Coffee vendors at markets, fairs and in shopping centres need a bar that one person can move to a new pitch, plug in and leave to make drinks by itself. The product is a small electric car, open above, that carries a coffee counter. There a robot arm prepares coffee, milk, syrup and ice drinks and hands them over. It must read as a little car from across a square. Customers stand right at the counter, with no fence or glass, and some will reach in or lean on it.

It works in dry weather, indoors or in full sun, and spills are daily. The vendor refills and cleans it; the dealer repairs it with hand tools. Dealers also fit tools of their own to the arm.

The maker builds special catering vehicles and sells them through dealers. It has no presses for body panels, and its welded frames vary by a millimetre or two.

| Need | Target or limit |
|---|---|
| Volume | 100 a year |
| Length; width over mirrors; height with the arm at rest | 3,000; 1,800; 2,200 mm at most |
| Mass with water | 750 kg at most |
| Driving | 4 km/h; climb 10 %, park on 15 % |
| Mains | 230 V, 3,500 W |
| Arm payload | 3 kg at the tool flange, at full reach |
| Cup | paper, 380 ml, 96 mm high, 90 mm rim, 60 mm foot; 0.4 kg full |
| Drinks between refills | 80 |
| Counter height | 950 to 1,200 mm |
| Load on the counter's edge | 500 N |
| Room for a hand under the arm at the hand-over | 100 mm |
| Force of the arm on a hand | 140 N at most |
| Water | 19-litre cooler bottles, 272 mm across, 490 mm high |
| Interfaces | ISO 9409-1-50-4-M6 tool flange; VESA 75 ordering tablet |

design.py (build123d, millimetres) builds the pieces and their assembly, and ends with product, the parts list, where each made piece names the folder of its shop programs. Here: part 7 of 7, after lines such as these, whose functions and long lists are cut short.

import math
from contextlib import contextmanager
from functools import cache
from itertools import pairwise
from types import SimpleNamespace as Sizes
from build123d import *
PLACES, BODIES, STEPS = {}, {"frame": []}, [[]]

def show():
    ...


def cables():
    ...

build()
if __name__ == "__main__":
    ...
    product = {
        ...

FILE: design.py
        # 230 V 25 A: inlet with its main switch, which trips on overload and leakage, then a 16 A breaker each for the coffee machine; for ice, milk and syrup; for the charger and both supplies.
        # Earth: from the inlet to the frame and on to the cup cabinet, and to the earth block, which serves the control box, its cover, its mounting plate and every mains cord.
        # 48 V 12.5 A: arm supply, safety contactor, six drives, each set to its motor's current, and held by the computer to 300 W together. From each drive one lead reaches its motor and brake and one its encoder,
        # through the two connectors in the foot and the hollow joints. The shunt regulator lies on the drives' side of the contactor, and holds their rail at 53 V when the motors feed back.
        # 24 V 15 A: control supply to the computer and through it the tablet, to the drives' logic, through the safety contactor to their brakes, to the safety controller,
        # and to the station board, which switches droppers, pump, fan and lights and reads the cup sensor, the pad sensor and three float switches. In watts: computer 25, tablet 18,
        # pump 30, lights 76, droppers 24, fan 2, sensors 5, brakes 32, drives' logic 18, contactor 4, safety controller 5; 239 in all, 300 while the pump starts, of 360.
        # A coaxial lead joins the computer's router to its antenna outside the steel box.
        # The computer starts ice, syrup and coffee over RS-485, and lets the charger charge only while the coffee machine is off; a full canister or an empty bottle stops them and the pump, and the arm waits while a cup stands on the pad.
        # In service the safety controller holds all six drives to 250 mm/s at wrist and fork, keeps the arm off the tablet and the stop button, and holds each axis within
        # 15, 10, 8, 3, 3 and 1.5 Nm of what weight and friction ask, at which wrist and fork are estimated to press a hand with less than 140 N.
        # On each bar the limits of J1 to J3 are then set by the force measured near the elbow. It halts the arm while the hand sensor is tripped.
        # At the hand-over the fork's hub, which is the arm's lowest part there, stays 100 over the counter.
        # The three stop buttons lie in series in both channels of the safety controller. It takes the torque off all drives and drops the contactor, which cuts their 48 V
        # and the 24 V of the brakes, so that those of J1 to J5 fall in. Nothing starts again until the reset button is pressed.
        # 60 V 80 A: five batteries, fused isolator, traction controller, traction motor and its brake; the charger bars driving while the mains is on.
        # The third contacts of the stop buttons lie in the battery's feed to the coils of the traction contactor and the motor's brake, so any of them stops the car without mains;
        # it drives again once the key has been turned off and on.
        # 12 V 10 A from the controller's converter: lamps, camera, cluster and wiper; 5 V: the hand throttle.
        "cables": cables(),
        "order": STEPS[0],
        "show": show(),
        "spec": {"size": [None, 2600, 2000], "grams": 600000, "volts": 230, "watts": 3500, "mates": [["Tablet stand-1", "VESA 75"], ["Tool flange-1", "PCD 50"]]},
    }
